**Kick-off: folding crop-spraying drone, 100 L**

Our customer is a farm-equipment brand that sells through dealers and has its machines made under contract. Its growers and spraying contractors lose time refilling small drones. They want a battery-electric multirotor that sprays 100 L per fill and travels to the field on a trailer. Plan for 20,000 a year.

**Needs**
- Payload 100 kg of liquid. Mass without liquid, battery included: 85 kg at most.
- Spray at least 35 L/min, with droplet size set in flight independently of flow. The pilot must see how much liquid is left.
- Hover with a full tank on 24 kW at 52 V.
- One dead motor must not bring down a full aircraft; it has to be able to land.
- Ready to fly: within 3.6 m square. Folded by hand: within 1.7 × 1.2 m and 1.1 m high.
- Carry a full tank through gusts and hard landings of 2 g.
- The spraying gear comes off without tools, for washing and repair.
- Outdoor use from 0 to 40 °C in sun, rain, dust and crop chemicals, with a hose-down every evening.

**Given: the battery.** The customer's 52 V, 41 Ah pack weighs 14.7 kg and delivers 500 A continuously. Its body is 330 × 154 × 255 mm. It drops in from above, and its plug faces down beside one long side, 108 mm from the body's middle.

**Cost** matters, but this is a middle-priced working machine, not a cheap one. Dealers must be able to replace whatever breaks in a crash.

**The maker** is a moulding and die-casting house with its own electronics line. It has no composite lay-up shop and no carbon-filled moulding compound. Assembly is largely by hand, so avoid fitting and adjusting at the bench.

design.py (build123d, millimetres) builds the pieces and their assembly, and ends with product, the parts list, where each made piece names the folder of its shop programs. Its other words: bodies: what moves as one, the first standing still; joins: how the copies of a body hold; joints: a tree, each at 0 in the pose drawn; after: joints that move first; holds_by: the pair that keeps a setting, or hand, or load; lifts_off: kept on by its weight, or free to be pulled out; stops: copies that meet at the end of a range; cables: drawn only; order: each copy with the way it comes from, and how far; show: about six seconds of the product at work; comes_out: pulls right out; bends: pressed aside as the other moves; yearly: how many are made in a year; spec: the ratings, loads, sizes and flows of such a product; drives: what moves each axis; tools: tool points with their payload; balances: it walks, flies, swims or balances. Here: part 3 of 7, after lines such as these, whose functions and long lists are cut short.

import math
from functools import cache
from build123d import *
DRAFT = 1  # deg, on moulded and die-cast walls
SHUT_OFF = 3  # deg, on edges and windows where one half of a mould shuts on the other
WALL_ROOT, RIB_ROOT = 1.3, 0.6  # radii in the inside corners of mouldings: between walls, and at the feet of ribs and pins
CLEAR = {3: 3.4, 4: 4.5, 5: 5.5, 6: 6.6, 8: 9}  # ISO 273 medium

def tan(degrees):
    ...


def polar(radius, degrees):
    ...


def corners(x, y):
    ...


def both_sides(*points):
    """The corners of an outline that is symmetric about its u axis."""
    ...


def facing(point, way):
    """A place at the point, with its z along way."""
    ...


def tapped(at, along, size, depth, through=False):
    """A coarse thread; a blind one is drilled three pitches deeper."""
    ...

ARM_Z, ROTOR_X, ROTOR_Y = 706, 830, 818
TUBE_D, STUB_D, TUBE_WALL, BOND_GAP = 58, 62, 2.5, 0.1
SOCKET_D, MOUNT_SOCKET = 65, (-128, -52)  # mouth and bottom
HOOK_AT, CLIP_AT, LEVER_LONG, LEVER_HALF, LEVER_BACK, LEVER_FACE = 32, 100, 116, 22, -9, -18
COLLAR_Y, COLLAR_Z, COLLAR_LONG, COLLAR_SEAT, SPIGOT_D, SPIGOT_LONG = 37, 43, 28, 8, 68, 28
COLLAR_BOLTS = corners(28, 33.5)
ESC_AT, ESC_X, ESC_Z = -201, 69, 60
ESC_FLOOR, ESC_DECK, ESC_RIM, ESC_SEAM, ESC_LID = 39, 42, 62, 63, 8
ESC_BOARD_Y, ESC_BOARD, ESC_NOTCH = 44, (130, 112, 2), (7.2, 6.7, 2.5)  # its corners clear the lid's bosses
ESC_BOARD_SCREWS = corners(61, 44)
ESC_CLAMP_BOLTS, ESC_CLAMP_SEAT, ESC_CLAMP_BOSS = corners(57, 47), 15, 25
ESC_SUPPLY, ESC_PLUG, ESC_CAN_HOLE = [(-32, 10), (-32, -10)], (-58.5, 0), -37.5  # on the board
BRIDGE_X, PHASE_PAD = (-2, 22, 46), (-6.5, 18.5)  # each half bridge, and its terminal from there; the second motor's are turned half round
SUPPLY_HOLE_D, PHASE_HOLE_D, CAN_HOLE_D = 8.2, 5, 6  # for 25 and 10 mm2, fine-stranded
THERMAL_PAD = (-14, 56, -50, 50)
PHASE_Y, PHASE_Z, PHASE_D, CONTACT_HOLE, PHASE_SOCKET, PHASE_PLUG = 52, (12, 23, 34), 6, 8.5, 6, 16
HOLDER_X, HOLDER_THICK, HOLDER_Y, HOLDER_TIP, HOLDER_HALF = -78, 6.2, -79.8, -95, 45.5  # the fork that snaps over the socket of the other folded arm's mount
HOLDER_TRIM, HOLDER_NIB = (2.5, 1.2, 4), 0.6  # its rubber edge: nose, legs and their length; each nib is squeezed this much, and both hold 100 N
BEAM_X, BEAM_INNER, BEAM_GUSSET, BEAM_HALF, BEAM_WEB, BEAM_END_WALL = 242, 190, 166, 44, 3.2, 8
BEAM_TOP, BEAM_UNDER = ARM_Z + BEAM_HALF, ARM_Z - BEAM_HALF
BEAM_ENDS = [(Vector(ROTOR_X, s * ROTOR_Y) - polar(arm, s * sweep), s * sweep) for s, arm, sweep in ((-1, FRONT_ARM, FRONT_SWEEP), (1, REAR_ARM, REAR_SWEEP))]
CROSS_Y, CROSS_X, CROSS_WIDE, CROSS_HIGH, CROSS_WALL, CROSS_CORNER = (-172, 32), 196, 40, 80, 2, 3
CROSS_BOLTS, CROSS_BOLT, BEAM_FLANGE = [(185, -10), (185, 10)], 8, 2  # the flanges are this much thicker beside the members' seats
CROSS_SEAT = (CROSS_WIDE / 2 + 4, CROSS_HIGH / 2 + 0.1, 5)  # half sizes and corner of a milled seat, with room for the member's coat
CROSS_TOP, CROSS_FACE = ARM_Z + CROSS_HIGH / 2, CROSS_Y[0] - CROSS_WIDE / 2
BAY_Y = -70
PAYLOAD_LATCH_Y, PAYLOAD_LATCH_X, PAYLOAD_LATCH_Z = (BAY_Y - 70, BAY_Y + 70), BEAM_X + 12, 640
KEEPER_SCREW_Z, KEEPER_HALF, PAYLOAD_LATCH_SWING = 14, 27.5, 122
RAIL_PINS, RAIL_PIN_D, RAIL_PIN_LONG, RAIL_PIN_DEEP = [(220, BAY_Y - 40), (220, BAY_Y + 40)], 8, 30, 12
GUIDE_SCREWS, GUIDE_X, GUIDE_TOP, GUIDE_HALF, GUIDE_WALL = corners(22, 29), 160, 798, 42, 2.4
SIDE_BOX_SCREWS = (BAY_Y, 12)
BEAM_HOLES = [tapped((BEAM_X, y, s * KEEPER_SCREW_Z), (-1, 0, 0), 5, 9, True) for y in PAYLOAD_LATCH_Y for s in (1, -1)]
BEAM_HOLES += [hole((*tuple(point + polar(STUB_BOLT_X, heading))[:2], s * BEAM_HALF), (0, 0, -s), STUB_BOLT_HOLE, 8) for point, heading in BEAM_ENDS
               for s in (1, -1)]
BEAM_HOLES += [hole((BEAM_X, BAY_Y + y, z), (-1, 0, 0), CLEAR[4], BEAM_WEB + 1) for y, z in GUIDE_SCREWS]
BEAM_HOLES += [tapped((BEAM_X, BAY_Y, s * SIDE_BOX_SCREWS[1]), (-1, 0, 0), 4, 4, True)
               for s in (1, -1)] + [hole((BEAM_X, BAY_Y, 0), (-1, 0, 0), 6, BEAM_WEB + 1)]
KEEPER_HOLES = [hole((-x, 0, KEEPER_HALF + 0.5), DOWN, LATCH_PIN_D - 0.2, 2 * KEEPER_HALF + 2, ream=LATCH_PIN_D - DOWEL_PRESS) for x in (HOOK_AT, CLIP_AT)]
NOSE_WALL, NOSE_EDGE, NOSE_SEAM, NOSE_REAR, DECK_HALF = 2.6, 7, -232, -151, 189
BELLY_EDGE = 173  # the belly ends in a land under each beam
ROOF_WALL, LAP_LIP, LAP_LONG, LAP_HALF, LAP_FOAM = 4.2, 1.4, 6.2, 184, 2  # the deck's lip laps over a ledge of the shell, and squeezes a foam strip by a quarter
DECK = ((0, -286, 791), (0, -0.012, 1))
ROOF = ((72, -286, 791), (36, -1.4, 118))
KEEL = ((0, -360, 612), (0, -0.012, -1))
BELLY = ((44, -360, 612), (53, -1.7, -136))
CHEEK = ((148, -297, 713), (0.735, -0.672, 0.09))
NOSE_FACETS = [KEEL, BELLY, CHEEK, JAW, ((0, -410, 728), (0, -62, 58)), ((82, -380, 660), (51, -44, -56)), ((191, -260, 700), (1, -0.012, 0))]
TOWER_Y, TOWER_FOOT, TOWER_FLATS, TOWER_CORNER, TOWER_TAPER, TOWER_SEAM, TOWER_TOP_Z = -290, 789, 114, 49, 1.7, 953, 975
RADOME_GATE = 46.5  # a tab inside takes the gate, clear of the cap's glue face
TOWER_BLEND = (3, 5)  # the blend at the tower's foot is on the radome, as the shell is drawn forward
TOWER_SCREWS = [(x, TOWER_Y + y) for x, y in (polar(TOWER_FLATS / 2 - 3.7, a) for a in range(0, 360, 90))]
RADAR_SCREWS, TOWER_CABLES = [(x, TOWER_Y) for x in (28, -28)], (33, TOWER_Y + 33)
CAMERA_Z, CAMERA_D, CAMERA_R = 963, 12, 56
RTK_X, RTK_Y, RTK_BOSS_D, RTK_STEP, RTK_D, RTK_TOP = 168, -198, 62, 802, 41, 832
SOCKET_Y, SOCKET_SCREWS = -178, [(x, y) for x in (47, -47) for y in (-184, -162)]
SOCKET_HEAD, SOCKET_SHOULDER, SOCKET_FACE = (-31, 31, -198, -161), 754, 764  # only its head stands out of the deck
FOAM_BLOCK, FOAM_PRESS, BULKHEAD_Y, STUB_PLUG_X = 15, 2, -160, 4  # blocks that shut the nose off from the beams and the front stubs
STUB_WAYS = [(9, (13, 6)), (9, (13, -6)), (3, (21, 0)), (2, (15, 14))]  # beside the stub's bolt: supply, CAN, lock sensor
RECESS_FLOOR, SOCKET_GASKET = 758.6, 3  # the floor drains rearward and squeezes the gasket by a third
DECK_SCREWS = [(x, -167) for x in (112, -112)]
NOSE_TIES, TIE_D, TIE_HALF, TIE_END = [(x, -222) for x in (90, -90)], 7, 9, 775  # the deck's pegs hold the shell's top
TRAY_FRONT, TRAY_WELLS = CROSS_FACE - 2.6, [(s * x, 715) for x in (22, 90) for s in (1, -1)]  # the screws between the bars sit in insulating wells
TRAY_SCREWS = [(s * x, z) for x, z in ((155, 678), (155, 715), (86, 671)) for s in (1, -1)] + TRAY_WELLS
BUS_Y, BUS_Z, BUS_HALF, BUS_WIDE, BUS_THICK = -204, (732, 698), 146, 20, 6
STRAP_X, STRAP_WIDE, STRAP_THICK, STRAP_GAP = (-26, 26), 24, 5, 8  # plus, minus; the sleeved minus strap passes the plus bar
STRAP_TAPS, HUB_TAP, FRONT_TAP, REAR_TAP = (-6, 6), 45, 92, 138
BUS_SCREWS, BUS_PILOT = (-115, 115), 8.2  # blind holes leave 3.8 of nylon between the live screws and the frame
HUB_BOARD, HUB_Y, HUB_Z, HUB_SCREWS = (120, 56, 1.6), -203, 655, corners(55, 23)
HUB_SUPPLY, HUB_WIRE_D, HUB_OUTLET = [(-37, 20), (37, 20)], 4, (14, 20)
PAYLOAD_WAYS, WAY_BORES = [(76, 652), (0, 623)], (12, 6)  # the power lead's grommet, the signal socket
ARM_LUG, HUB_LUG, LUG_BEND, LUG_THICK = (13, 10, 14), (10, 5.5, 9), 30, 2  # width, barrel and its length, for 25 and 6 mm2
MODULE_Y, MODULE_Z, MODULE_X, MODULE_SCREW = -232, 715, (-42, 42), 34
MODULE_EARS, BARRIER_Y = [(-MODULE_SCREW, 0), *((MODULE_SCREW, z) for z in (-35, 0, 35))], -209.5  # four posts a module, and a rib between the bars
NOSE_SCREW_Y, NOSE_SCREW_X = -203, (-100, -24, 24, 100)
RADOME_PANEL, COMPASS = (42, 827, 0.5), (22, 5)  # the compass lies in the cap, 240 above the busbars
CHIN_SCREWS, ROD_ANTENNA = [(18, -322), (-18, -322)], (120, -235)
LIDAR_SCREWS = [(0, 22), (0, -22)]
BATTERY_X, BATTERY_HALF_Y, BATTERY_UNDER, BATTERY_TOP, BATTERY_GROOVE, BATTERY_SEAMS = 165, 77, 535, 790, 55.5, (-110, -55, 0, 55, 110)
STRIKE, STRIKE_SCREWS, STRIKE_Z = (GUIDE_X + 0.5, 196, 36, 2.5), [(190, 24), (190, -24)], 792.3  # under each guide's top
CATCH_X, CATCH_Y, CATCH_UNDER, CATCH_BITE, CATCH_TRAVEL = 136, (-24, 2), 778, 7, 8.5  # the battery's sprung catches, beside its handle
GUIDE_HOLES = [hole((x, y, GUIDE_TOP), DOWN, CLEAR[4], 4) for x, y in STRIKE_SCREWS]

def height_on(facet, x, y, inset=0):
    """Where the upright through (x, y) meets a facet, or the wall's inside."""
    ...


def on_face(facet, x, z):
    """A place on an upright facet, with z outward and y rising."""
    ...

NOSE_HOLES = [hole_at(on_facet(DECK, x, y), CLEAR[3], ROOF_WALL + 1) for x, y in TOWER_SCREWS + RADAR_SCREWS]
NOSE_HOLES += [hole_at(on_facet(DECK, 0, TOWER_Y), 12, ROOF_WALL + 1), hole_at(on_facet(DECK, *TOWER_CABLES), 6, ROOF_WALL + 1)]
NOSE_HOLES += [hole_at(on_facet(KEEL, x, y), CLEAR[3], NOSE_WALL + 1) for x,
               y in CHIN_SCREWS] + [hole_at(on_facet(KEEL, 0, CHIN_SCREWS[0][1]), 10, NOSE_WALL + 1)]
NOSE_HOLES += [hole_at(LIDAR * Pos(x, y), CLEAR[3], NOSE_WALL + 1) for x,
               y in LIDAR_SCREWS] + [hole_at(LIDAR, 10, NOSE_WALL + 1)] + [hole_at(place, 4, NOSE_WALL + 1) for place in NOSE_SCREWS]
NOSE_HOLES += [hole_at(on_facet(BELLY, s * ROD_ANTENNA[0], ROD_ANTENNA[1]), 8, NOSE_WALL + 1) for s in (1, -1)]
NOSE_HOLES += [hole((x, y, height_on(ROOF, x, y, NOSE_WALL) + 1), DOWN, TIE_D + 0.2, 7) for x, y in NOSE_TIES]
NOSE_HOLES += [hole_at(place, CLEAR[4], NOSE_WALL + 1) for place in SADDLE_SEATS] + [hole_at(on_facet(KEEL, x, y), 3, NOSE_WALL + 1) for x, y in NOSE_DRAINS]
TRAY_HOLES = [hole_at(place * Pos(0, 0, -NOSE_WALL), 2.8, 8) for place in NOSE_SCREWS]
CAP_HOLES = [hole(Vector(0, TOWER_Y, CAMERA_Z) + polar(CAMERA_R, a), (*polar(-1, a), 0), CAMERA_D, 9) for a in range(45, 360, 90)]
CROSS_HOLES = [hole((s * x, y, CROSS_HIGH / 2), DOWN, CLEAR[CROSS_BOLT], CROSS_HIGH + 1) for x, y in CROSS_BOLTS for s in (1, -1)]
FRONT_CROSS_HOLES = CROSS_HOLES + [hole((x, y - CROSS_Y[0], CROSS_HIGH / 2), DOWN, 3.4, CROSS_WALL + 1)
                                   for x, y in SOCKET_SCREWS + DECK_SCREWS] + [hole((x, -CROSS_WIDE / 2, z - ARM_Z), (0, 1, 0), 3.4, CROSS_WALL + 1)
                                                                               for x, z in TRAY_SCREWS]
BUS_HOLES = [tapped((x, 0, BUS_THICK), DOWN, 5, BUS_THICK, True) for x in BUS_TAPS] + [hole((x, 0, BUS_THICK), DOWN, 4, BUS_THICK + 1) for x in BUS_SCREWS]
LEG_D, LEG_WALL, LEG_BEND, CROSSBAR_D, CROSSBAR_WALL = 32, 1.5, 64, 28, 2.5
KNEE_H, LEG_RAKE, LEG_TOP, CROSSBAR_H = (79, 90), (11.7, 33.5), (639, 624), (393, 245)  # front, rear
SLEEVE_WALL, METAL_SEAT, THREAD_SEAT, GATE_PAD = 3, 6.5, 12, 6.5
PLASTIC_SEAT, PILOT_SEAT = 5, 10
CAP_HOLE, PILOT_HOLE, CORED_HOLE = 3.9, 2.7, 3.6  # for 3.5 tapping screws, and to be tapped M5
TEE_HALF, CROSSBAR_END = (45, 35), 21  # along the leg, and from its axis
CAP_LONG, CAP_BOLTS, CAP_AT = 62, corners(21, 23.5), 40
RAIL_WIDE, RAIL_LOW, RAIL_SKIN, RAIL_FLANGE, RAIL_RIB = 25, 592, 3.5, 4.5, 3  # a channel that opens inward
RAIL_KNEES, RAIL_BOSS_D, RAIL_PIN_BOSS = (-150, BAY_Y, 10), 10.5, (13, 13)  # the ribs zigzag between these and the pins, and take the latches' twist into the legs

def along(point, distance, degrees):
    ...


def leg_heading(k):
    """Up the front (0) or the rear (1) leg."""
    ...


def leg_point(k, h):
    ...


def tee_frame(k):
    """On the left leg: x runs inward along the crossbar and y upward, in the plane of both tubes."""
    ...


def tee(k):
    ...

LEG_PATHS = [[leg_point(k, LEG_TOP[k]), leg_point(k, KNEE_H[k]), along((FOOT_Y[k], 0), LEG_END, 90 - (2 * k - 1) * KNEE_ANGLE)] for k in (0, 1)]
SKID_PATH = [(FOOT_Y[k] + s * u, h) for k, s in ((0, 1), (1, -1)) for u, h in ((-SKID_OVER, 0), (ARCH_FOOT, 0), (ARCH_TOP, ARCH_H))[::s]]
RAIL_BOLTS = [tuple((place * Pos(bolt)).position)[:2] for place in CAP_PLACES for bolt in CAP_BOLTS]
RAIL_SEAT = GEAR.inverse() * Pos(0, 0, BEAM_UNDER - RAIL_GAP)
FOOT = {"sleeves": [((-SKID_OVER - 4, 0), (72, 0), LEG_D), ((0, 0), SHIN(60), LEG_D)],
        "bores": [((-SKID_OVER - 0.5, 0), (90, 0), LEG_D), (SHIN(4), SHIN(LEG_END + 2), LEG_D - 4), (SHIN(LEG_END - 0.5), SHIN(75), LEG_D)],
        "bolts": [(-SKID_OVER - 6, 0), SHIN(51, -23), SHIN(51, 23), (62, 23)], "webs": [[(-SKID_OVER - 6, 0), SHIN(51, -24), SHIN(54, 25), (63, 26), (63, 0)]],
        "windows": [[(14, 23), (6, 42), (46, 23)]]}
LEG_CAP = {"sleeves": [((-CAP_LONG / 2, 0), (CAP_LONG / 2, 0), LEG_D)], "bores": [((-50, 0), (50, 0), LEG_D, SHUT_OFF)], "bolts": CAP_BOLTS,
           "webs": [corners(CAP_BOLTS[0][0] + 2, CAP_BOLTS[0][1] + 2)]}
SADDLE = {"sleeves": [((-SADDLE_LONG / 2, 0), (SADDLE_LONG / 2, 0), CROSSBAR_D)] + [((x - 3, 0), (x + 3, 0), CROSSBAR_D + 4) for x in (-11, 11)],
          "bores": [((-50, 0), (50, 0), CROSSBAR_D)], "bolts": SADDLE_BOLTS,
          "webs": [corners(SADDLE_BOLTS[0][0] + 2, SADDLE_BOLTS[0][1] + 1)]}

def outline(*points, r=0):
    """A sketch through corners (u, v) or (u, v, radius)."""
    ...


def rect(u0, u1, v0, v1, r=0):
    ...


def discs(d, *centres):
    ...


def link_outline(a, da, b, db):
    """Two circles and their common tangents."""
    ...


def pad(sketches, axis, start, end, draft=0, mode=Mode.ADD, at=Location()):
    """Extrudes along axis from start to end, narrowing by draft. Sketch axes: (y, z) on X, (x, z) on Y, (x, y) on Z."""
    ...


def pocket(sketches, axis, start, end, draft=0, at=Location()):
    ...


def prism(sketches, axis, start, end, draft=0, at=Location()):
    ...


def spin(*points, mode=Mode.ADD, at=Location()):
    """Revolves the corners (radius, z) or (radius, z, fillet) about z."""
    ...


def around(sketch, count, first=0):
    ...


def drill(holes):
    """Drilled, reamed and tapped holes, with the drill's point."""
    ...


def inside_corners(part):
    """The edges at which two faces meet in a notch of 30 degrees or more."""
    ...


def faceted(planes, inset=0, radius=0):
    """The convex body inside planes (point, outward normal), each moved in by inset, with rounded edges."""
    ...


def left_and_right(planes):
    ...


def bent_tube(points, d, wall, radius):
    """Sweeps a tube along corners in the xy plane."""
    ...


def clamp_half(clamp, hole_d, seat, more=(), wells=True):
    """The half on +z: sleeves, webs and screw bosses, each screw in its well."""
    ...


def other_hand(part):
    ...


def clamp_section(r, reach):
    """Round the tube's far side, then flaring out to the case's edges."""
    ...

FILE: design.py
def holder_mouth(grown):
    """The room inside the fork's trim: a seat, two nibs past its centre and a lead-in."""
    r, nib = SOCKET_D / 2 + 0.15 + grown, SOCKET_D / 2 - HOLDER_NIB + grown
    past = HOLDER_Y - math.sqrt(r ** 2 - nib ** 2)
    with BuildSketch() as mouth:
        add([discs(2 * r, (HOLDER_Y, 0)), outline(*both_sides((HOLDER_Y, nib), (past - 1, nib), (past - 31, nib + 30 * tan(25))))])
    return mouth.sketch


def holder_core():
    """A slide forms the fork's mouth."""
    reach = 40
    return prism(holder_mouth(HOLDER_TRIM[0] + reach * tan(0.6)), "X", HOLDER_X + 4 - reach, HOLDER_X + 12, 0.6)


def holder_plate(more=0):
    plan = outline(*both_sides((HOLDER_TIP, HOLDER_HALF - 4.5), (HOLDER_Y - 4, HOLDER_HALF - 1.5), (8, HOLDER_HALF)))
    return prism(plan, "X", HOLDER_X - 5, HOLDER_X + 12) & prism(rect(HOLDER_X + 0.6 - more, HOLDER_X + 0.6 + HOLDER_THICK + more, -60, 60), "Y", 8, HOLDER_TIP, 0.55)


def make_holder_trim():
    """An edge trim, which grips the fork."""
    nose, leg, long = HOLDER_TRIM
    with BuildPart() as trim:
        add(holder_plate(leg) & prism(holder_mouth(nose + long) - holder_mouth(0), "X", HOLDER_X - 5, HOLDER_X + 12))
        add(holder_plate(-0.1) - holder_core(), mode=Mode.SUBTRACT)
    return trim.part


def make_controller_clamp():
    r, edge = TUBE_D / 2, ESC_FLOOR - 6
    with BuildPart() as clamp:
        pad(clamp_section(r + 2.8, -5), "X", HOLDER_X - 5, ESC_X + 3)
        pad(rect(HOLDER_X, ESC_X + 2, -90, 90), "Y", edge, -40, 0.6, Mode.INTERSECT)
        add(holder_plate() - holder_core())
        pocket(clamp_section(r, 0), "X", HOLDER_X - 5, ESC_X + 3)
        room = prism(clamp_section(r + 1.4, 0), "X", HOLDER_X, ESC_X)
        add(prism(discs(12, *ESC_CLAMP_BOLTS), "Y", 2, ESC_CLAMP_BOSS, DRAFT) & room)
        add(prism(discs(11.4, *ESC_CLAMP_BOLTS), "Y", ESC_CLAMP_BOSS, ESC_CLAMP_SEAT, DRAFT) - room)
        pocket(discs(8.6, *ESC_CLAMP_BOLTS), "Y", 0, ESC_CLAMP_SEAT, DRAFT)
        vents = [rect(x - 8.5, x + 8.5, *sorted((s * 46, s * 59)), 2) for x in (-33, -11, 11, 33) for s in (1, -1)]
        windows = [outline((-42, s * 24), (42, s * 24), (24, s * 6), (-24, s * 6), r=2.5) for s in (1, -1)]
        pocket([*vents, *windows, discs(CLEAR[4], *ESC_CLAMP_BOLTS)], "Y", -40, ESC_FLOOR)
    return clamp.part


def make_controller_board():
    """Two three-phase inverters."""
    (long, wide, thick), (u, v, r) = ESC_BOARD, ESC_NOTCH
    with BuildPart() as board:
        pad(rect(-long / 2, long / 2, -wide / 2, wide / 2), "Z", 0, thick)
        pocket([rect(x - u, x + u, y - v, y + v, r) for x, y in corners(long / 2, wide / 2)], "Z", 0, thick)
        pocket([discs(3.2, *ESC_BOARD_SCREWS), discs(CAN_HOLE_D, (ESC_CAN_HOLE, 0)), discs(SUPPLY_HOLE_D, *ESC_SUPPLY),
                discs(PHASE_HOLE_D, *((x + s * PHASE_PAD[0], s * PHASE_PAD[1]) for x in BRIDGE_X for s in (1, -1)))], "Z", 0, thick)
    return board.part


def phase_contacts(d):
    return discs(d, *((z - PHASE_Z[1], 0) for z in PHASE_Z))


def phase_housing():
    """One end is square, so that the plug goes in one way only."""
    half = PHASE_Z[2] - PHASE_Z[1] + 5.5
    return outline((-half, -5.5, 1), (half, -5.5, 5), (half, 5.5, 5), (-half, 5.5, 1))


def make_phase_socket():
    """Three contacts, potted into the case's wall at z = 0."""
    with BuildPart() as socket:
        pad(phase_housing(), "Z", 0, PHASE_SOCKET)
        pad(phase_contacts(CONTACT_HOLE - 0.1), "Z", 0, -3.2)
        pocket(phase_contacts(PHASE_D), "Z", PHASE_SOCKET, -2)
    return socket.part


def make_phase_plug():
    """On a motor's three leads."""
    with BuildPart() as plug:
        pad(phase_housing(), "Z", PHASE_SOCKET, PHASE_SOCKET + PHASE_PLUG, 2)
        pad(phase_contacts(PHASE_D + 0.04), "Z", PHASE_SOCKET, -1.5)
    return plug.part


def make_thermal_pad():
    """The board squeezes it by a fifth."""
    with BuildPart() as sheet:
        pad(rect(*THERMAL_PAD), "Y", ESC_DECK, ESC_BOARD_Y + 0.5)
    return sheet.part


def make_stub_antenna():
    """A rod antenna on its tube clamp."""
    with BuildPart() as antenna:
        pad([discs(STUB_D + 5), rect(-11, 11, -58, -20, 4)], "X", -11, 11)
        pocket(discs(STUB_D), "X", -11, 11)
        spin((0, -109), (4.5, -109, 3), (5, -57), (0, -57))
    return antenna.part


# Centre body
def beam_end(k):
    """The end face's own frame: x points out along the arm."""
    point, heading = BEAM_ENDS[k]
    return Pos(point) * Rot(0, 0, heading)


def beam_corners(k, along, x_outer, inner):
    """Where a line across the arm, this far out from the end face, starts at x_outer and ends on the inner side."""
    point, heading = BEAM_ENDS[k]
    middle, across = point + polar(along, heading), Vector(polar(1, heading - math.copysign(90, heading)))
    return tuple(middle + across * ((x_outer - middle.X) / across.X))[:2], tuple(middle - across * inner)[:2]


def beam_room():
    (a, b), (c, d) = (beam_corners(k, -BEAM_END_WALL, BEAM_X - BEAM_WEB, 38.5) for k in (0, 1))
    high, start = CROSS_HIGH / 2 + (CROSS_X - 100) * tan(0.6), 100
    room = prism(rect(-300, 150, BEAM_FLANGE - high, high - BEAM_FLANGE), "X", start, BEAM_X - BEAM_WEB, 0.6)
    room &= prism(outline((start, b[1]), b, a, c, d, (start, d[1])), "Z", -50, 50)
    bosses = discs(12, *((y, s * KEEPER_SCREW_Z) for y in PAYLOAD_LATCH_Y for s in (1, -1)))
    return room - prism(bosses, "X", BEAM_X, BEAM_X - 9, 3)


def side_beam_casting():
    (a, b), (c, d) = (beam_corners(k, 0.9, BEAM_X + 2, 38.5) for k in (0, 1))
    front, rear = (beam_corners(k, -BEAM_END_WALL, BEAM_X, 38.5)[1] for k in (0, 1))
    plan = outline((*b, 3), a, c, (*d, 4), rear, (BEAM_GUSSET, rear[1] - 14, 6), (BEAM_GUSSET, CROSS_Y[1] - 21, 4), (BEAM_INNER, CROSS_Y[1] - 52, 20),
                   (BEAM_INNER, CROSS_Y[0] + 52, 20), (BEAM_GUSSET, CROSS_Y[0] + 21, 4), (BEAM_GUSSET, front[1] + 16, 6), front)
    with BuildPart() as beam:
        for side in (1, -1):
            pad(plan, "Z", 0, side * BEAM_HALF, 0.6)
        pocket(rect(-300, 150, -50, 50), "X", BEAM_X, BEAM_X + 10)
        add(beam_room(), mode=Mode.SUBTRACT)
        pocket(discs(CLEAR[CROSS_BOLT], *((x, at + y) for at in CROSS_Y for x, y in CROSS_BOLTS)), "Z", -50, 50)
        (x, y), d = RAIL_PINS[1], RAIL_PIN_D + 0.5
        for side in (1, -1):  # a hole and a slot for the rail's pins
            pocket([discs(d, RAIL_PINS[0]), link_outline((x, y - 1.5), d, (x, y + 1.5), d)], "Z", side * (BEAM_HALF - 8), side * BEAM_HALF, -DRAFT)
    return beam.part


def make_side_beam():
    """A channel that opens toward the bay; turned over, it serves the other side."""
    with BuildPart() as beam:
        add(side_beam_casting())
        wide, high, corner = CROSS_SEAT
        pocket([rect(y - wide, y + wide, -high, high, corner) for y in CROSS_Y], "X", BEAM_GUSSET - 1, CROSS_X)
        for k in (0, 1):
            pocket(rect(-60, 60, -50, 50), "X", 0, 5, at=beam_end(k))
            pocket(discs(SPIGOT_D), "X", 0, -BEAM_END_WALL - 2, at=beam_end(k))
            drill([tapped((beam_end(k) * Pos(0, y, z)).position, (*polar(-1, BEAM_ENDS[k][1]), 0), 6, BEAM_END_WALL, True) for y, z in COLLAR_BOLTS])
        drill(BEAM_HOLES)
    return beam.part


def cross_member(holes):
    with BuildPart() as member:
        pad(rect(-CROSS_WIDE / 2, CROSS_WIDE / 2, -CROSS_HIGH / 2, CROSS_HIGH / 2, CROSS_CORNER), "X", -CROSS_X, CROSS_X)
        pocket(rect(CROSS_WALL - CROSS_WIDE / 2, CROSS_WIDE / 2 - CROSS_WALL, CROSS_WALL - CROSS_HIGH / 2, CROSS_HIGH / 2 - CROSS_WALL,
                    CROSS_CORNER - CROSS_WALL), "X", -CROSS_X, CROSS_X)
        drill(holes)
    return member.part


def make_front_cross_member():
    return cross_member(FRONT_CROSS_HOLES)


def make_rear_cross_member():
    return cross_member(CROSS_HOLES)


def latch_keeper_casting():
    """On the beam's face, in the lever's frame; it carries the catch pin and the clip's post."""
    face, middle = PAYLOAD_LATCH_X - BEAM_X, PAYLOAD_LATCH_Z - ARM_Z
    with BuildPart() as keeper:
        pad(rect(middle - BEAM_HALF, middle + BEAM_HALF, -KEEPER_HALF, KEEPER_HALF, 2), "Y", face, -8, DRAFT)
        pocket(rect(-130, 0, -LEVER_HALF - 0.6, LEVER_HALF + 0.6), "Y", -8, face - 3, DRAFT)
        pocket(outline((-HOOK_AT - 10, -8), (-HOOK_AT - 20, 0, 5), (20 - CLIP_AT, 0, 5), (10 - CLIP_AT, -8)), "Z", -40, 40)
        pocket(discs(CLEAR[5], (middle + KEEPER_SCREW_Z, 0), (middle - KEEPER_SCREW_Z, 0)), "Y", face, 0)
    return keeper.part


def make_latch_keeper():
    with BuildPart() as keeper:
        add(latch_keeper_casting())
        drill(KEEPER_HOLES)
    return keeper.part

def guide_body(wall):
    """The battery guide's outside, or its room toward the bay; y is measured from the bay's middle."""
    start = GUIDE_X - bool(wall)
    lower = rect(wall - GUIDE_HALF, GUIDE_HALF - wall, 612 + wall, BEAM_TOP + 12, 6)
    upper = outline((wall - 56, BEAM_TOP + wall), (56 - wall, BEAM_TOP + wall), (GUIDE_HALF + 3 - wall, GUIDE_TOP - wall),
                    (wall - GUIDE_HALF - 3, GUIDE_TOP - wall), r=4)
    return prism(lower, "X", start, BEAM_INNER - 0.3 - wall, DRAFT) + prism(upper, "X", start, 204 - wall, 0.6)


def guide_wells():
    return prism(discs(9, *((y, ARM_Z + z) for y, z in GUIDE_SCREWS)), "X", BEAM_INNER - 4, BEAM_X - BEAM_WEB - 12, DRAFT)


def battery_guide_moulding():
    """Its wings fill the battery's groove down to the foot."""
    posts = [(y, ARM_Z + z) for y, z in GUIDE_SCREWS]
    with BuildPart() as guide:
        add(guide_body(0))
        pad(rect(0.5 - BATTERY_GROOVE, BATTERY_GROOVE - 0.5, 619, BEAM_TOP + 5, 3), "X", GUIDE_X, GUIDE_X + 3, DRAFT)
        add(guide_body(GUIDE_WALL), mode=Mode.SUBTRACT)
        fillet(inside_corners(guide.part).filter_by(lambda edge: edge.length > 20), GUIDE_WALL / 2)
        pad([rect(y - 3.5, y + 3.5, STRIKE_Z + STRIKE[3], GUIDE_TOP - 1.5) for x, y in STRIKE_SCREWS], "X", GUIDE_X, 202.5)  # the strike's seats
        ribs = [rect(-GUIDE_HALF + 1, GUIDE_HALF - 1, z - 0.9, z + 0.9) for z in (640, 660, ARM_Z)] + [rect(y - 0.9, y + 0.9, 613.5, BEAM_TOP - 2)
                for y in (-11, 11)]
        pad(ribs, "X", BEAM_INNER - 2, GUIDE_X + 6, 0.6)
        pad(discs(12.5, *posts), "X", BEAM_INNER - 1, BEAM_X - BEAM_WEB, 2)
        add(guide_wells(), mode=Mode.SUBTRACT)
        pocket(discs(3.4, *posts), "X", BEAM_X, BEAM_X - BEAM_WEB - 13)
    return guide.part


def make_battery_guide():
    with BuildPart() as guide:
        add(battery_guide_moulding())
        drill(GUIDE_HOLES)
    return guide.part


@cache
def nose_body(inset, roof_extra=0):
    roof = [(tuple(Vector(point) - Vector(normal).normalized() * roof_extra), normal) for point, normal in (DECK, ROOF)]
    return faceted(left_and_right(roof + NOSE_FACETS) + [((0, -100, 0), (0, 1, 0))], inset, NOSE_EDGE - inset)


def nose_clearance():
    """What the front shell leaves free: the deck, the beams' tips and the rear. Its edges above and below each beam lean to the mould's pull."""
    tip, heading = beam_corners(0, 0, BEAM_X, 39.3)[1], BEAM_ENDS[0][1]
    inner = (BEAM_GUSSET - 1, tip[1] + (tip[0] - BEAM_GUSSET + 1) * tan(-heading))
    beside = lambda x, y, lean: outline(tip, (300, tip[1] + 2), (300, 0), (x + y * tan(lean), 0), (x, y))
    cheek, (nx, ny, nz) = on_face(CHEEK, tip[0], BEAM_TOP + 0.5).position, CHEEK[1]
    notch = prism(beside(*inner, 0), "Z", BEAM_UNDER - 0.5, 800).solid().split(Plane(cheek, z_dir=(nx, ny, -ny / tan(SHUT_OFF))), Keep.BOTTOM)
    side = notch + prism(beside(BELLY_EDGE, tip[1] + (tip[0] - BELLY_EDGE) * tan(-heading), SHUT_OFF), "Z", 500, ARM_Z).solid()
    return prism(rect(-300, 300, NOSE_SEAM, 0), "Z", ARM_Z, 900) + prism(rect(-300, 300, CROSS_FACE, 0), "Z", 500, 900) + [side, side.mirror(Plane.YZ)]


def nose_tongue():
    """A strip under the roof that reaches behind the seam, at +x."""
    (x, y), (nx, ny, nz) = NOSE_TIES[0], ROOF[1]
    below_roof = lambda depth: (x, NOSE_SEAM, height_on(ROOF, x, NOSE_SEAM, depth))
    strip = [(below_roof(2 * NOSE_WALL + 0.3), (-nx, -ny, -nz)), ((x + TIE_HALF, y, 0), (1, 0.012, 0)), ((x - TIE_HALF, y, 0), (-1, 0.012, 0))]
    root = faceted([*strip, ((0, NOSE_SEAM, 0), (0, 1, 0))]) & nose_body(1)
    return root + faceted([*strip, (below_roof(NOSE_WALL + 0.2), (nx, -ny, nz)), ((0, NOSE_SEAM, 0), (0, -1, 0)), ((0, y + TIE_HALF, 0), (0, 1, 0))])


def under_roof(top, under, half, front, rear):
    """A layer between these depths under the nose's top."""
    roof = left_and_right([DECK, ROOF])
    return (faceted(roof, top) - faceted(roof, under)) & prism(rect(-half, half, front, rear), "Z", BEAM_TOP - 20, 800).solid()


def nose_shell_moulding():
    with BuildPart() as shell:
        add(nose_body(0))
        add(nose_body(NOSE_WALL, ROOF_WALL - NOSE_WALL), mode=Mode.SUBTRACT)
        add(nose_clearance(), mode=Mode.SUBTRACT)
        ledge = prism(rect(-LAP_HALF, LAP_HALF, 700, 800), "Y", NOSE_SEAM, NOSE_SEAM + LAP_LONG, DRAFT).solid()
        ledge &= faceted(left_and_right([((x, NOSE_SEAM, height_on(facet, x, NOSE_SEAM, NOSE_WALL + 0.2)), (nx, -ny, nz))
                                         for facet in (DECK, ROOF) for (x, y, z), (nx, ny, nz) in [facet]]))
        add(ledge - faceted(left_and_right([DECK, ROOF]), ROOF_WALL, NOSE_EDGE - NOSE_WALL))
        add([nose_tongue(), nose_tongue().mirror(Plane.YZ)])
    return shell.part


def make_nose_shell():
    with BuildPart() as shell:
        add(nose_shell_moulding())
        drill(NOSE_HOLES)
    return shell.part


def deck_body(wall):
    """The nose's top behind the seam: shoulders, antenna bosses and the recess for the battery's plug."""
    under = BEAM_TOP + 0.1 - bool(wall)
    plan = outline(*((s * x, y) for s in (1, -1)
                     for x, y in ((DECK_HALF - wall, NOSE_SEAM - 20), (DECK_HALF - wall, -176 - wall), (172 - wall, -176 - wall), (160 - wall, NOSE_REAR - wall))[::s]))
    top = faceted(left_and_right([DECK, ROOF]), wall) & prism(plan, "Z", under, 800, DRAFT)
    bosses = [spin((0, under), (RTK_BOSS_D / 2 + 2 - wall, under), (RTK_BOSS_D / 2 - wall, RTK_STEP - wall, max(3 - wall, WALL_ROOT)), (0, RTK_STEP - wall),
                   mode=Mode.PRIVATE, at=Pos(s * RTK_X, RTK_Y)) for s in (1, -1)]
    recess = prism(rect(-62 - wall, 62 + wall, -222 - wall, -100, 10), "Z", 800, RECESS_FLOOR - wall, 3)
    wells = prism(discs(12 + 2 * wall, *DECK_SCREWS), "Z", 800, under - 1 if wall else BEAM_TOP + 0.5, DRAFT)
    return (top & prism(rect(-300, 300, NOSE_SEAM + 0.2 - 5 * bool(wall), 0), "Z", 700, 900)) + bosses - recess - wells


def socket_head(grown=0):
    left, right, front, rear = SOCKET_HEAD
    return rect(left - grown, right + grown, front - grown, rear + grown, 8 + grown)


def make_nose_deck():
    with BuildPart() as deck:
        add(deck_body(0))
        add(deck_body(NOSE_WALL), mode=Mode.SUBTRACT)
        fillet(inside_corners(deck.part).filter_by_position(Axis.Z, BEAM_TOP + 1, RTK_STEP), WALL_ROOT)
        fillet(inside_corners(deck.part).filter_by_position(Axis.Z, BEAM_TOP, BEAM_TOP + 1), RIB_ROOT)
        add(under_roof(LAP_LIP, 3 * NOSE_WALL, LAP_HALF + 1, NOSE_SEAM, NOSE_SEAM + LAP_LONG + 0.5), mode=Mode.SUBTRACT)
        skirt = [(159.8, NOSE_REAR - 0.2), (165.7, -163.5), (165.7, -166), (164.9, -166), (158.6, NOSE_REAR - NOSE_WALL + 0.2)]
        pad(outline(*skirt, *((-x, y) for x, y in reversed(skirt))), "Z", BEAM_TOP + 0.1, CROSS_TOP, DRAFT)  # down to the cross member, from beam to beam
        pad(discs(14, *DECK_SCREWS), "Z", BEAM_TOP + 0.4, CROSS_TOP, 3)
        for x, y in NOSE_TIES:
            top = height_on(ROOF, x, y, NOSE_WALL / 2)
            pad(discs(TIE_D, (x, y)), "Z", top, TIE_END, 0.55)
            pocket(discs(TIE_D - 3.6, (x, y)), "Z", TIE_END, top - 1.5, DRAFT)
        pocket([discs(CLEAR[4], *DECK_SCREWS), discs(20, (RTK_X, RTK_Y), (-RTK_X, RTK_Y)), socket_head(0.5)], "Z", CROSS_TOP, 900)
    return deck.part


def make_roof_gasket():
    """Stuck on the shell's ledge."""
    with BuildPart() as gasket:
        add(under_roof(NOSE_WALL + 0.3 - LAP_FOAM, NOSE_WALL + 0.3, LAP_HALF - 0.5, NOSE_SEAM + 0.4, NOSE_SEAM + LAP_LONG - 0.4))
    return gasket.part


def make_bulkhead(ways):
    """A foam block, slit to each lead, which shuts a beam's channel beside the cross member."""
    high = CROSS_HIGH / 2 - BEAM_FLANGE + FOAM_PRESS
    with BuildPart() as block:
        pad(rect(CROSS_X - FOAM_PRESS, BEAM_X - BEAM_WEB + FOAM_PRESS, ARM_Z - high, ARM_Z + high), "Y", -FOAM_BLOCK / 2, FOAM_BLOCK / 2)
        pocket([discs(d - 0.3, at) for d, at in ways], "Y", -FOAM_BLOCK, FOAM_BLOCK)
    return block.part


def make_stub_plug():
    """A foam disc, slit to each lead, which shuts a front stub's bore."""
    with BuildPart() as plug:
        pad(discs(STUB_D - 2 * TUBE_WALL - 1 + 2 * FOAM_PRESS), "X", -FOAM_BLOCK / 2, FOAM_BLOCK / 2)
        pocket([discs(d - 0.3, (-aside, z)) for d, (aside, z) in STUB_WAYS], "X", -FOAM_BLOCK, FOAM_BLOCK)
    return plug.part


def make_cheek_seal():
    """A foam strip behind a beam's front end wall, which the shell's edge presses into."""
    high = CROSS_HIGH / 2 - BEAM_FLANGE + 0.5
    with BuildPart() as strip:
        pad(rect(-BEAM_END_WALL - FOAM_BLOCK, -BEAM_END_WALL, -SPIGOT_D / 2 - 7.5, -SPIGOT_D / 2), "Z", -high, high)
    return strip.part


def make_socket_gasket():
    with BuildPart() as gasket:
        pad(socket_head(5.5) - socket_head(0.1), "Z", SOCKET_SHOULDER, SOCKET_SHOULDER + SOCKET_GASKET)
    return gasket.part


def tower_plan(z, inset=0):
    half = TOWER_FLATS / 2 - (z - TOWER_FOOT) * tan(TOWER_TAPER) - inset
    return rect(-half, half, TOWER_Y - half, TOWER_Y + half, half - TOWER_FLATS / 2 + TOWER_CORNER)


def make_radome():
    """Its foot follows the deck; four ribs take the screws from below."""
    with BuildPart() as radome:
        pad(tower_plan(TOWER_FOOT), "Z", TOWER_FOOT, TOWER_SEAM, TOWER_TAPER)
        wide, top, proud = RADOME_PANEL
        add(prism(tower_plan(TOWER_FOOT, -proud), "Z", TOWER_FOOT, top, TOWER_TAPER) & prism(rect(-wide, wide, 700, top, 5), "Y", TOWER_Y, TOWER_Y - TOWER_FLATS))
        wide, high = TOWER_BLEND
        add(prism(tower_plan(TOWER_FOOT, -wide * 1.5), "Z", TOWER_FOOT, TOWER_FOOT + high * 1.5, math.degrees(math.atan2(wide + 0.3, high))) & prism(
            rect(-100, 100, -400, NOSE_SEAM - 0.2), "Z", TOWER_FOOT, TOWER_SEAM, DRAFT))
        pocket(tower_plan(TOWER_FOOT, 2.2), "Z", TOWER_FOOT, TOWER_SEAM, TOWER_TAPER)
        r = TOWER_FLATS / 2
        for turn in range(0, 360, 90):
            at = Pos(0, TOWER_Y) * Rot(0, 0, turn)
            rib = outline((r - 1, TOWER_FOOT), (r - 6.3, TOWER_FOOT), (r - 8.2, TOWER_SEAM), (r - 5.9, TOWER_SEAM))
            add(prism(rib, "Y", -5, 5, at=at) & prism(rect(r - 20, r + 10, -4.2, 4.2), "Z", TOWER_SEAM, TOWER_FOOT, 0.55, at=at))
        pocket(discs(2.4, *TOWER_SCREWS), "Z", TOWER_FOOT, TOWER_FOOT + 15)
        pad(rect(RADOME_GATE - 2.5, r - 7.5, TOWER_Y - 3, TOWER_Y + 3), "Z", TOWER_SEAM, TOWER_SEAM - 2.2, 3)
        split(bisect_by=Plane(DECK[0], z_dir=DECK[1]))
    return radome.part


def tower_cap_moulding():
    with BuildPart() as cap:
        pad(tower_plan(TOWER_SEAM), "Z", TOWER_SEAM, TOWER_TOP_Z - 5, TOWER_TAPER)
        pad(tower_plan(TOWER_TOP_Z - 5), "Z", TOWER_TOP_Z - 5, TOWER_TOP_Z, 42)
        pocket(tower_plan(TOWER_SEAM, 2.6), "Z", TOWER_SEAM, TOWER_TOP_Z - 6, TOWER_TAPER)
        pocket(tower_plan(TOWER_TOP_Z - 6, 2.6), "Z", TOWER_TOP_Z - 6, TOWER_TOP_Z - 2.4, 42)
        fillet(inside_corners(cap.part), WALL_ROOT)
    return cap.part


def make_tower_cap():
    with BuildPart() as cap:
        add(tower_cap_moulding())
        drill(CAP_HOLES)
    return cap.part


def tray_plan(inset):
    low = lambda facet, x: height_on(facet, x, CROSS_FACE - 10, NOSE_WALL + inset)
    knee = BELLY[0][0] - 1.2 - inset / 5
    return outline(*((s * x, z) for s in (1, -1)
                     for x, z in ((knee, low(KEEL, 0), ), (163 - inset, low(BELLY, 163 - inset)), (163 - inset, CROSS_TOP - inset))[::s]))


def module_posts():
    return [(x + math.copysign(1, x) * u, MODULE_Z + v) for x in MODULE_X for u, v in MODULE_EARS]


def avionics_tray_moulding():
    """Closes the nose behind, insulates the busbars and carries the boards."""
    bus = [(x, z) for x in BUS_SCREWS for z in BUS_Z]
    hub = [(x, HUB_Z + z) for x, z in HUB_SCREWS]
    modules, outer, high = module_posts(), MODULE_X[1] + MODULE_SCREW, MODULE_EARS[-1][1]
    with BuildPart() as tray:
        pad(tray_plan(0), "Y", CROSS_FACE, NOSE_SCREW_Y - 7, 0.7)
        pocket(tray_plan(5.5), "Y", NOSE_SCREW_Y - 7, TRAY_FRONT, DRAFT)
        fillet(inside_corners(tray.part).filter_by(Plane.XZ), WALL_ROOT)
        pocket(rect(-170, 170, 661.5, 760), "Y", NOSE_SCREW_Y - 8, TRAY_FRONT)
        pad([rect(s * outer - 12, s * outer + 12, CROSS_TOP - 6, MODULE_Z + high + 6.5, 4) for s in (1, -1)], "Y", CROSS_FACE, TRAY_FRONT, DRAFT)
        pad([rect(s * outer - 1.2, s * outer + 1.2, MODULE_Z - high, MODULE_Z + high) for s in (1, -1)], "Y", TRAY_FRONT, BUS_Y + 1.5, DRAFT)
        pad([rect(-BUS_HALF - 2, BUS_HALF + 2, MODULE_Z - 1.2, MODULE_Z + 1.2), discs(12.6, *TRAY_WELLS)], "Y", TRAY_FRONT, BARRIER_Y, 0.6)
        gusset = prism(outline((TRAY_FRONT, MODULE_Z - high - 17), (MODULE_Y + 2, MODULE_Z - high - 4), (MODULE_Y + 2, MODULE_Z - high + 4),
                               (TRAY_FRONT, MODULE_Z - high + 6)), "X", -100, 100)
        add([gusset & prism(rect(s * outer - 1.4, s * outer + 1.4, 650, 700), "Y", TRAY_FRONT, MODULE_Y, 0.6) for s in (1, -1)])
        for posts, d, end in ((bus + [(0, z) for z in BUS_Z], 8.4, BUS_Y), (hub, 7, HUB_Y), (modules, 10, MODULE_Y)):
            pad(discs(d, *posts), "Y", TRAY_FRONT, end, DRAFT)
        floor = inside_corners(tray.part).filter_by_position(Axis.Y, TRAY_FRONT - 0.1, TRAY_FRONT + 0.1)
        fillet(floor.filter_by_position(Axis.X, -BUS_HALF - 5, BUS_HALF + 5), RIB_ROOT)
        pocket(discs(9.3, *TRAY_WELLS), "Y", BARRIER_Y, TRAY_FRONT, 0.6)
        pocket(discs(5.6, *modules), "Y", CROSS_FACE, MODULE_Y + 10, DRAFT)
        pocket(discs(2.8, *bus, *((0, z) for z in BUS_Z)), "Y", BUS_Y, BUS_Y + BUS_PILOT)
        pocket([discs(2.8, *modules), discs(2.4, *hub), discs(CLEAR[4], *TRAY_SCREWS), *map(discs, WAY_BORES, PAYLOAD_WAYS)], "Y", CROSS_FACE, MODULE_Y)
    return tray.part


def make_avionics_tray():
    with BuildPart() as tray:
        add(avionics_tray_moulding())
        drill(TRAY_HOLES)
    return tray.part


def make_busbar():
    with BuildPart() as bar:
        pad(rect(-BUS_HALF, BUS_HALF, -BUS_WIDE / 2, BUS_WIDE / 2), "Z", 0, BUS_THICK)
        drill(BUS_HOLES)
    return bar.part


def make_hub_board():
    long, wide, thick = HUB_BOARD
    with BuildPart() as board:
        pad(rect(-long / 2, long / 2, -wide / 2, wide / 2), "Z", 0, thick)
        pocket([discs(3.2, *HUB_SCREWS), discs(HUB_WIRE_D, *HUB_SUPPLY)], "Z", 0, thick)
    return board.part


def lug_barrel(lift):
    return Pos(9 + lift / 30, 0, 0) * Rot(0, -lift, 0)


def make_panel_socket(bore):
    """Potted into the tray, its mouth toward z."""
    r = bore / 2 - 0.05
    with BuildPart() as socket:
        spin((0, -13), (r, -13), (r, 0), (r + 2, 0), (r + 2, 8), (r - 1, 8), (r - 1, 2), (0, 2))
    return socket.part


def make_grommet(bore, cable, panel):
    with BuildPart() as grommet:
        spin((cable / 2, -panel - 2), (bore / 2 + 2, -panel - 2, 1), (bore / 2 + 2, -panel), (bore / 2, -panel), (bore / 2, 0), (bore / 2 + 2, 0),
             (bore / 2 + 2, 2, 1), (cable / 2, 2))
    return grommet.part


def make_cable_lug(size, lift):
    """Tube lug for M5; the barrel points along x, raised by lift."""
    wide, d, long = size
    with BuildPart() as lug:
        pad(rect(-wide / 2, 11, -wide / 2, wide / 2, 3), "Z", 0, LUG_THICK)
        pad(discs(d, (0, d / 2)), "X", 0, long, at=lug_barrel(lift))
        pocket(discs(5.3), "Z", 0, LUG_THICK)
    return lug.part


def make_battery_socket():
    """Four power pins, two guide pins and a strap of 120 mm2 to each busbar."""
    face = BUS_Y - BUS_THICK
    with BuildPart() as socket:
        pad(rect(-53, 53, -190, -156, 5), "Z", CROSS_TOP, CROSS_TOP + 3)
        pad(rect(-41, 41, face - STRAP_GAP - STRAP_THICK - 3, -155, 4), "Z", CROSS_TOP + 0.2, SOCKET_SHOULDER)
        pad(socket_head(), "Z", SOCKET_SHOULDER, SOCKET_FACE)
        pad(discs(11, *((x, SOCKET_Y + y) for x, y in corners(9, 8))), "Z", SOCKET_FACE, 787)
        pad(discs(8, (24, SOCKET_Y), (-24, SOCKET_Y)), "Z", SOCKET_FACE, 792, 4)
        for x, z, gap in zip(STRAP_X, BUS_Z, (0, STRAP_GAP)):
            back = [(face, z - BUS_WIDE / 2), *[(face, z + 9), (face - gap, z + 9 + gap)] * bool(gap), (face - gap, CROSS_TOP + 2)]
            front = [(y - STRAP_THICK, h - 2 * (0 < k < len(back) - 1)) for k, (y, h) in enumerate(back)]
            pad(outline(*back, *reversed(front)), "X", x - STRAP_WIDE / 2, x + STRAP_WIDE / 2)
            pocket(discs(CLEAR[5], *((x + u, z) for u in STRAP_TAPS)), "Y", face, face - STRAP_THICK)
        pocket(discs(CLEAR[4], *SOCKET_SCREWS), "Z", CROSS_TOP, CROSS_TOP + 3)
    return socket.part


def make_battery():
    """52 V, 41 Ah: finned lid, plug nose, four corner bumpers and a handle; y is measured from the bay's middle."""
    x, y, plug = BATTERY_X, BATTERY_HALF_Y, SOCKET_Y - BAY_Y
    with BuildPart() as battery:
        pad(rect(-x, x, -y, y, 14), "Z", BATTERY_UNDER, BATTERY_TOP)
        pocket([rect(*sorted((s * (GUIDE_X - 0.25), s * 200)), -BATTERY_GROOVE, BATTERY_GROOVE) for s in (1, -1)], "Z", BATTERY_UNDER, BATTERY_TOP)
        lid = outline(*((s * u, v) for s in (1, -1) for u, v in ((50, plug - 34), (60, -y - 4), (100, -y + 2), (152, -y + 2), (152, y - 4))[::s]), r=8)
        pad(lid, "Z", 794, 806, 20)
        pad(rect(-150, 150, 4 - y, y - 6, 8), "Z", BATTERY_TOP, 794)
        pad(rect(-48, 48, plug - 32, -y + 5, 8), "Z", SOCKET_FACE + 0.2, 794)
        pocket([discs(11.1, *((u, plug + v) for u, v in corners(9, 8))), discs(8.4, (24, plug), (-24, plug))], "Z", SOCKET_FACE, 793)
        pad([rect(u - 1.3, u + 1.3, max(plug - 22, -y - 40 + 1.1 * max(abs(u) - 30, 0)), 0) for u in range(-84, 85, 7)], "Z", 805, 811)
        pad(rect(-42, 42, -62, -14, 5), "Z", 805, 812)
        pad([rect(*sorted((s * 138, s * 184)), *sorted((t * 34, t * (y + 1))), 9) for s in (1, -1) for t in (1, -1)], "Z", GUIDE_TOP, 822, 12)
        grip = outline(*((s * u, v) for s in (1, -1) for u, v in ((172, 799), (172, 808), (135, 812), (85, 834))[::s]), r=3)
        pad(grip, "Y", 6, 32)
        pocket(outline((-112, 808), (112, 808), (80, 825), (-80, 825), r=3), "Y", 6, 32)
        pocket([rect(u - 0.6, u + 0.6, -y - 1, 0.8 - y) for u in BATTERY_SEAMS], "Z", BATTERY_UNDER + 8, BATTERY_TOP - 8)
        for s in (1, -1):  # the catches' ways
            span = lambda start, end: rect(*sorted((s * start, s * end)), CATCH_Y[0] - 0.1, CATCH_Y[1] + 0.1)
            pocket(span(CATCH_X - CATCH_TRAVEL, BATTERY_X), "Z", CATCH_UNDER - 0.1, STRIKE_Z - 0.2)
            pocket(span(CATCH_X - CATCH_TRAVEL, CATCH_X + 8), "Z", CATCH_UNDER, 830)
    return battery.part


def make_battery_catch():
    """Its ramp slips past the guide's top, and its flat back springs out under the strike; a thumb draws it in."""
    tip, top = STRIKE[0] + CATCH_BITE, STRIKE_Z - 0.3
    with BuildPart() as catch:
        pad(outline((CATCH_X, CATCH_UNDER), (GUIDE_X - 1, CATCH_UNDER), (tip, top - 1), (tip, top), (CATCH_X + 8, top), (CATCH_X + 8, 814, 2), (CATCH_X, 814, 2)),
            "Y", -(CATCH_Y[1] - CATCH_Y[0]) / 2, (CATCH_Y[1] - CATCH_Y[0]) / 2)
    return catch.part


def make_battery_strike():
    near, far, half, thick = STRIKE
    with BuildPart() as strike:
        pad(rect(near, far, -half, half, 3), "Z", 0, thick)
        pocket(discs(CLEAR[4], *STRIKE_SCREWS), "Z", 0, thick)
    return strike.part


def make_radar_base():
    with BuildPart() as base:
        spin((0, 0), (40, 0), (40, 22, 3), (16, 22), (16, 30), (5, 30), (5, 60), (0, 60))
        pocket(discs(3, *((x, 0) for x, y in RADAR_SCREWS)), "Z", 0, 8)
    return base.part


def make_radar_rotor():
    with BuildPart() as rotor:
        spin((5.05, 30.1), (20, 30.1), (20, 40), (11, 42), (11, 64), (0, 64), (0, 60.5), (5.05, 60.5))
        pad(rect(-36, 36, 8, 17, 3), "Z", 36, 150)
    return rotor.part


def make_vision_camera():
    with BuildPart() as camera:
        spin((0, -18), (CAMERA_D / 2 - 0.05, -18), (CAMERA_D / 2 - 0.05, 0), (4, 0.5), (0, 2))
    return camera.part


def make_rtk_antenna():
    with BuildPart() as antenna:
        spin((0, -8), (9.9, -8), (9.9, 0), (RTK_D / 2 + 0.5, 0), (RTK_D / 2 - 0.5, RTK_TOP - RTK_STEP, 3), (0, RTK_TOP - RTK_STEP))
    return antenna.part


def make_lidar_body():
    with BuildPart() as lidar:
        pad(rect(-34, 31, -36, 36, 6), "Z", 0, 12, 8)
        pad(rect(-31, 29, -32, 32, 5), "Z", 12, 30)
        pocket([rect(-32, 30, *sorted((s * 26, s * 33))) for s in (1, -1)], "Z", 16, 18.5)
        pocket([rect(-32, 30, *sorted((s * 26, s * 33))) for s in (1, -1)], "Z", 22, 24.5)
        spin((0, 30), (25, 30), (23.5, 34), (0, 34))
        pocket(discs(3, *LIDAR_SCREWS), "Z", 0, 8)
    return lidar.part


def make_lidar_dome():
    with BuildPart() as dome:
        spin((0, 34), (21.5, 34), (21.5, 57, 21), (0, 57))
    return dome.part


def make_chin_sensor():
    """Pilot camera ahead, downward radar behind; z points down from the keel."""
    with BuildPart() as sensor:
        pad(rect(-33, 33, -45, 45, 6), "Z", 0, 20, 12)
        spin((0, 0), (9, 0), (9, 10), (6, 11), (0, 13), at=facing((0, -38, 11), (0, -1, 0.2)))
        pocket(discs(3, *((x, 0) for x, y in CHIN_SCREWS)), "Z", 0, 8)
    return sensor.part


def make_rod_antenna():
    """Its foot suits the belly's slope."""
    with BuildPart() as antenna:
        spin((0, -6), (3.95, -6), (3.95, 0), (9, 0), (8, 4), (0, 4))
        spin((0, 0), (5, 0), (4.5, 66, 3), (0, 66), at=Pos(0, 0, 2.2) * Rot(0, -math.degrees(math.atan2(BELLY[1][0], -BELLY[1][2])), 0))
    return antenna.part


def make_module(half_x, half_y, high, screws, d, fin=4):
    """A finned aluminium case with two screw ears."""
    with BuildPart() as module:
        pad(rect(-half_x - 11, half_x + 11, -6, 6, 3), "Z", 0, 3)
        pad(rect(-half_x, half_x, -half_y, half_y, 4), "Z", 0, high - fin)
        pad([rect(x - 1, x + 1, 3 - half_y, half_y - 3) for x in range(5 - half_x, half_x - 3, 6)], "Z", high - fin, high)
        pocket(discs(d, (screws, 0), (-screws, 0)), "Z", 0, 3)
    return module.part


def make_nose_module(high, fin=4):
    """A module with a third and a fourth screw on a long ear."""
    reach = MODULE_EARS[-1][1] + 5
    with BuildPart() as module:
        add(make_module(MODULE_SCREW - 6, 30, high, MODULE_SCREW, CLEAR[4], fin))
        pad(rect(MODULE_SCREW - 9, MODULE_SCREW + 5, -reach, reach, 3), "Z", 0, 3)
        pocket(discs(CLEAR[4], *MODULE_EARS), "Z", 0, 3)
    return module.part


def make_flight_controller():
    """Its fan blows the nose's air through the fins, and the shell gives the heat to the downwash."""
    with BuildPart() as controller:
        add(make_nose_module(38, 16))
        pad(rect(-20, 20, -20, 20, 3), "Z", 38, 48)
        pocket(discs(37.4) - discs(21) - around(rect(0, 20, -1.5, 1.5), 4, 45), "Z", 38, 48)
    return controller.part


def make_compass():
    wide, thick = COMPASS
    with BuildPart() as compass:
        pad(rect(-wide / 2, wide / 2, -wide / 2, wide / 2, 3), "Z", 0, -thick)
    return compass.part


def make_lead_saddle():
    """Its lead runs along y."""
    with BuildPart() as saddle:
        spin((0, 0), (5, 0), (4.5, 14, 1), (0, 14))
        pocket(discs(4), "Z", 0, 6.5)
        pocket(discs(4.6, (0, 10.2)), "Y", -6, 6)
    return saddle.part


def make_side_box():
    """The mobile data module on the right beam."""
    with BuildPart() as box:
        pad(rect(-38, 38, -46, 46, 6), "Z", 0, 26, 5)
        pocket(discs(10, *GUIDE_SCREWS), "Z", 0, 5)
        screws = [(0, s * SIDE_BOX_SCREWS[1]) for s in (1, -1)]
        pocket(discs(CLEAR[4], *screws), "Z", 0, 26)
        pocket(discs(8, *screws), "Z", 5, 26)
    return box.part


# Landing gear
def leg_tube(points):
    with BuildPart() as tube:
        add(bent_tube(points, LEG_D, LEG_WALL, LEG_BEND))
    return tube.part


def make_front_leg():
    return leg_tube(LEG_PATHS[0])


def make_rear_leg():
    return leg_tube(LEG_PATHS[1])


def make_skid():
    return leg_tube(SKID_PATH)


def crossbar(k):
    half = tee_frame(k).position.X - CROSSBAR_END
    with BuildPart() as bar:
        pad(discs(CROSSBAR_D), "X", -half, half)
        pocket(discs(CROSSBAR_D - 2 * CROSSBAR_WALL), "X", -half, half)
    return bar.part


def make_front_crossbar():
    return crossbar(0)


def make_rear_crossbar():
    return crossbar(1)


def make_foot_cap():
    return clamp_half(FOOT, CAP_HOLE, PLASTIC_SEAT)


def make_foot_back():
    return other_hand(clamp_half(FOOT, PILOT_HOLE, PILOT_SEAT))


def make_front_tee_a():
    return clamp_half(tee(0), CLEAR[5], METAL_SEAT)


def make_front_tee_b():
    return other_hand(make_front_tee_a())


def make_rear_tee_a():
    return clamp_half(tee(1), CLEAR[5], METAL_SEAT)


def make_rear_tee_b():
    return other_hand(make_rear_tee_a())


def make_leg_cap():
    return clamp_half(LEG_CAP, CLEAR[5], METAL_SEAT)


def make_saddle():
    return clamp_half(SADDLE, CLEAR[4], METAL_SEAT)


def beside_leg(k, down, inward):
    """So far down from the top of the front (0) or the rear (1) leg, and so far from its axis toward the other."""
    return along(along(leg_point(k, LEG_TOP[k]), -down, leg_heading(k)), inward, leg_heading(k) + (2 * k - 1) * 90)

def rail_plan():
    """The channel between both legs; its lower flange sweeps down to the mouths of their sockets."""
    mouth, flank = CAP_AT + CAP_LONG / 2 - 3.5, 14.5
    ends = [[beside_leg(k, down, inward) for down, inward in ((up, flank), (mouth, flank), (mouth, 30))] for k, up in enumerate((-36, -2))]
    return outline(*ends[0], (RAIL_KNEES[0], RAIL_LOW, 40), (RAIL_KNEES[2], RAIL_LOW, 60), *ends[1][::-1], (61.5, 670))


@cache
def rail_rooms():
    """The pockets between the channel's flanges, ribs and bosses."""
    top, flank, (wide, high) = 657, LEG_D / 2 + SLEEVE_WALL - 1, RAIL_PIN_BOSS
    (a, b, c), (p, q) = ((y, RAIL_LOW + RAIL_FLANGE - RAIL_RIB / 2) for y in RAIL_KNEES), ((y, top) for x, y in RAIL_PINS)
    front, rear, fork = beside_leg(0, -7, flank), beside_leg(1, 0, flank), (q[0] + 5, top - 7.7)
    bays = [(front, beside_leg(0, 64, flank), beside_leg(0, 64, flank + 8), a), (front, a, p, beside_leg(0, -22, flank)), (a, b, p), (b, q, p), (b, c, q), (c, rear, fork),
            (rear, (57.5, top), q, fork), (c, beside_leg(1, 63, flank + 7), beside_leg(1, 63, flank), rear)]
    bosses = prism([discs(RAIL_BOSS_D + 1.5, *RAIL_BOLTS), *(rect(y - wide / 2 - 1, y + wide / 2 + 1, top - high, 680, 3) for x, y in RAIL_PINS)], "Z", RAIL_WIDE, 0, 2)
    rooms = []
    for bay in bays:
        inside = offset(outline(*bay), -RAIL_RIB / 2 - 2.5, kind=Kind.INTERSECTION, mode=Mode.PRIVATE)
        room = prism(offset(inside, 2.5, mode=Mode.PRIVATE), "Z", 0, RAIL_WIDE - RAIL_SKIN, 2) - bosses
        rooms.append(room.solids().sort_by(SortBy.VOLUME)[-1].split(Plane(RAIL_SEAT).offset(-RAIL_FLANGE), Keep.BOTTOM).solid())
    return rooms
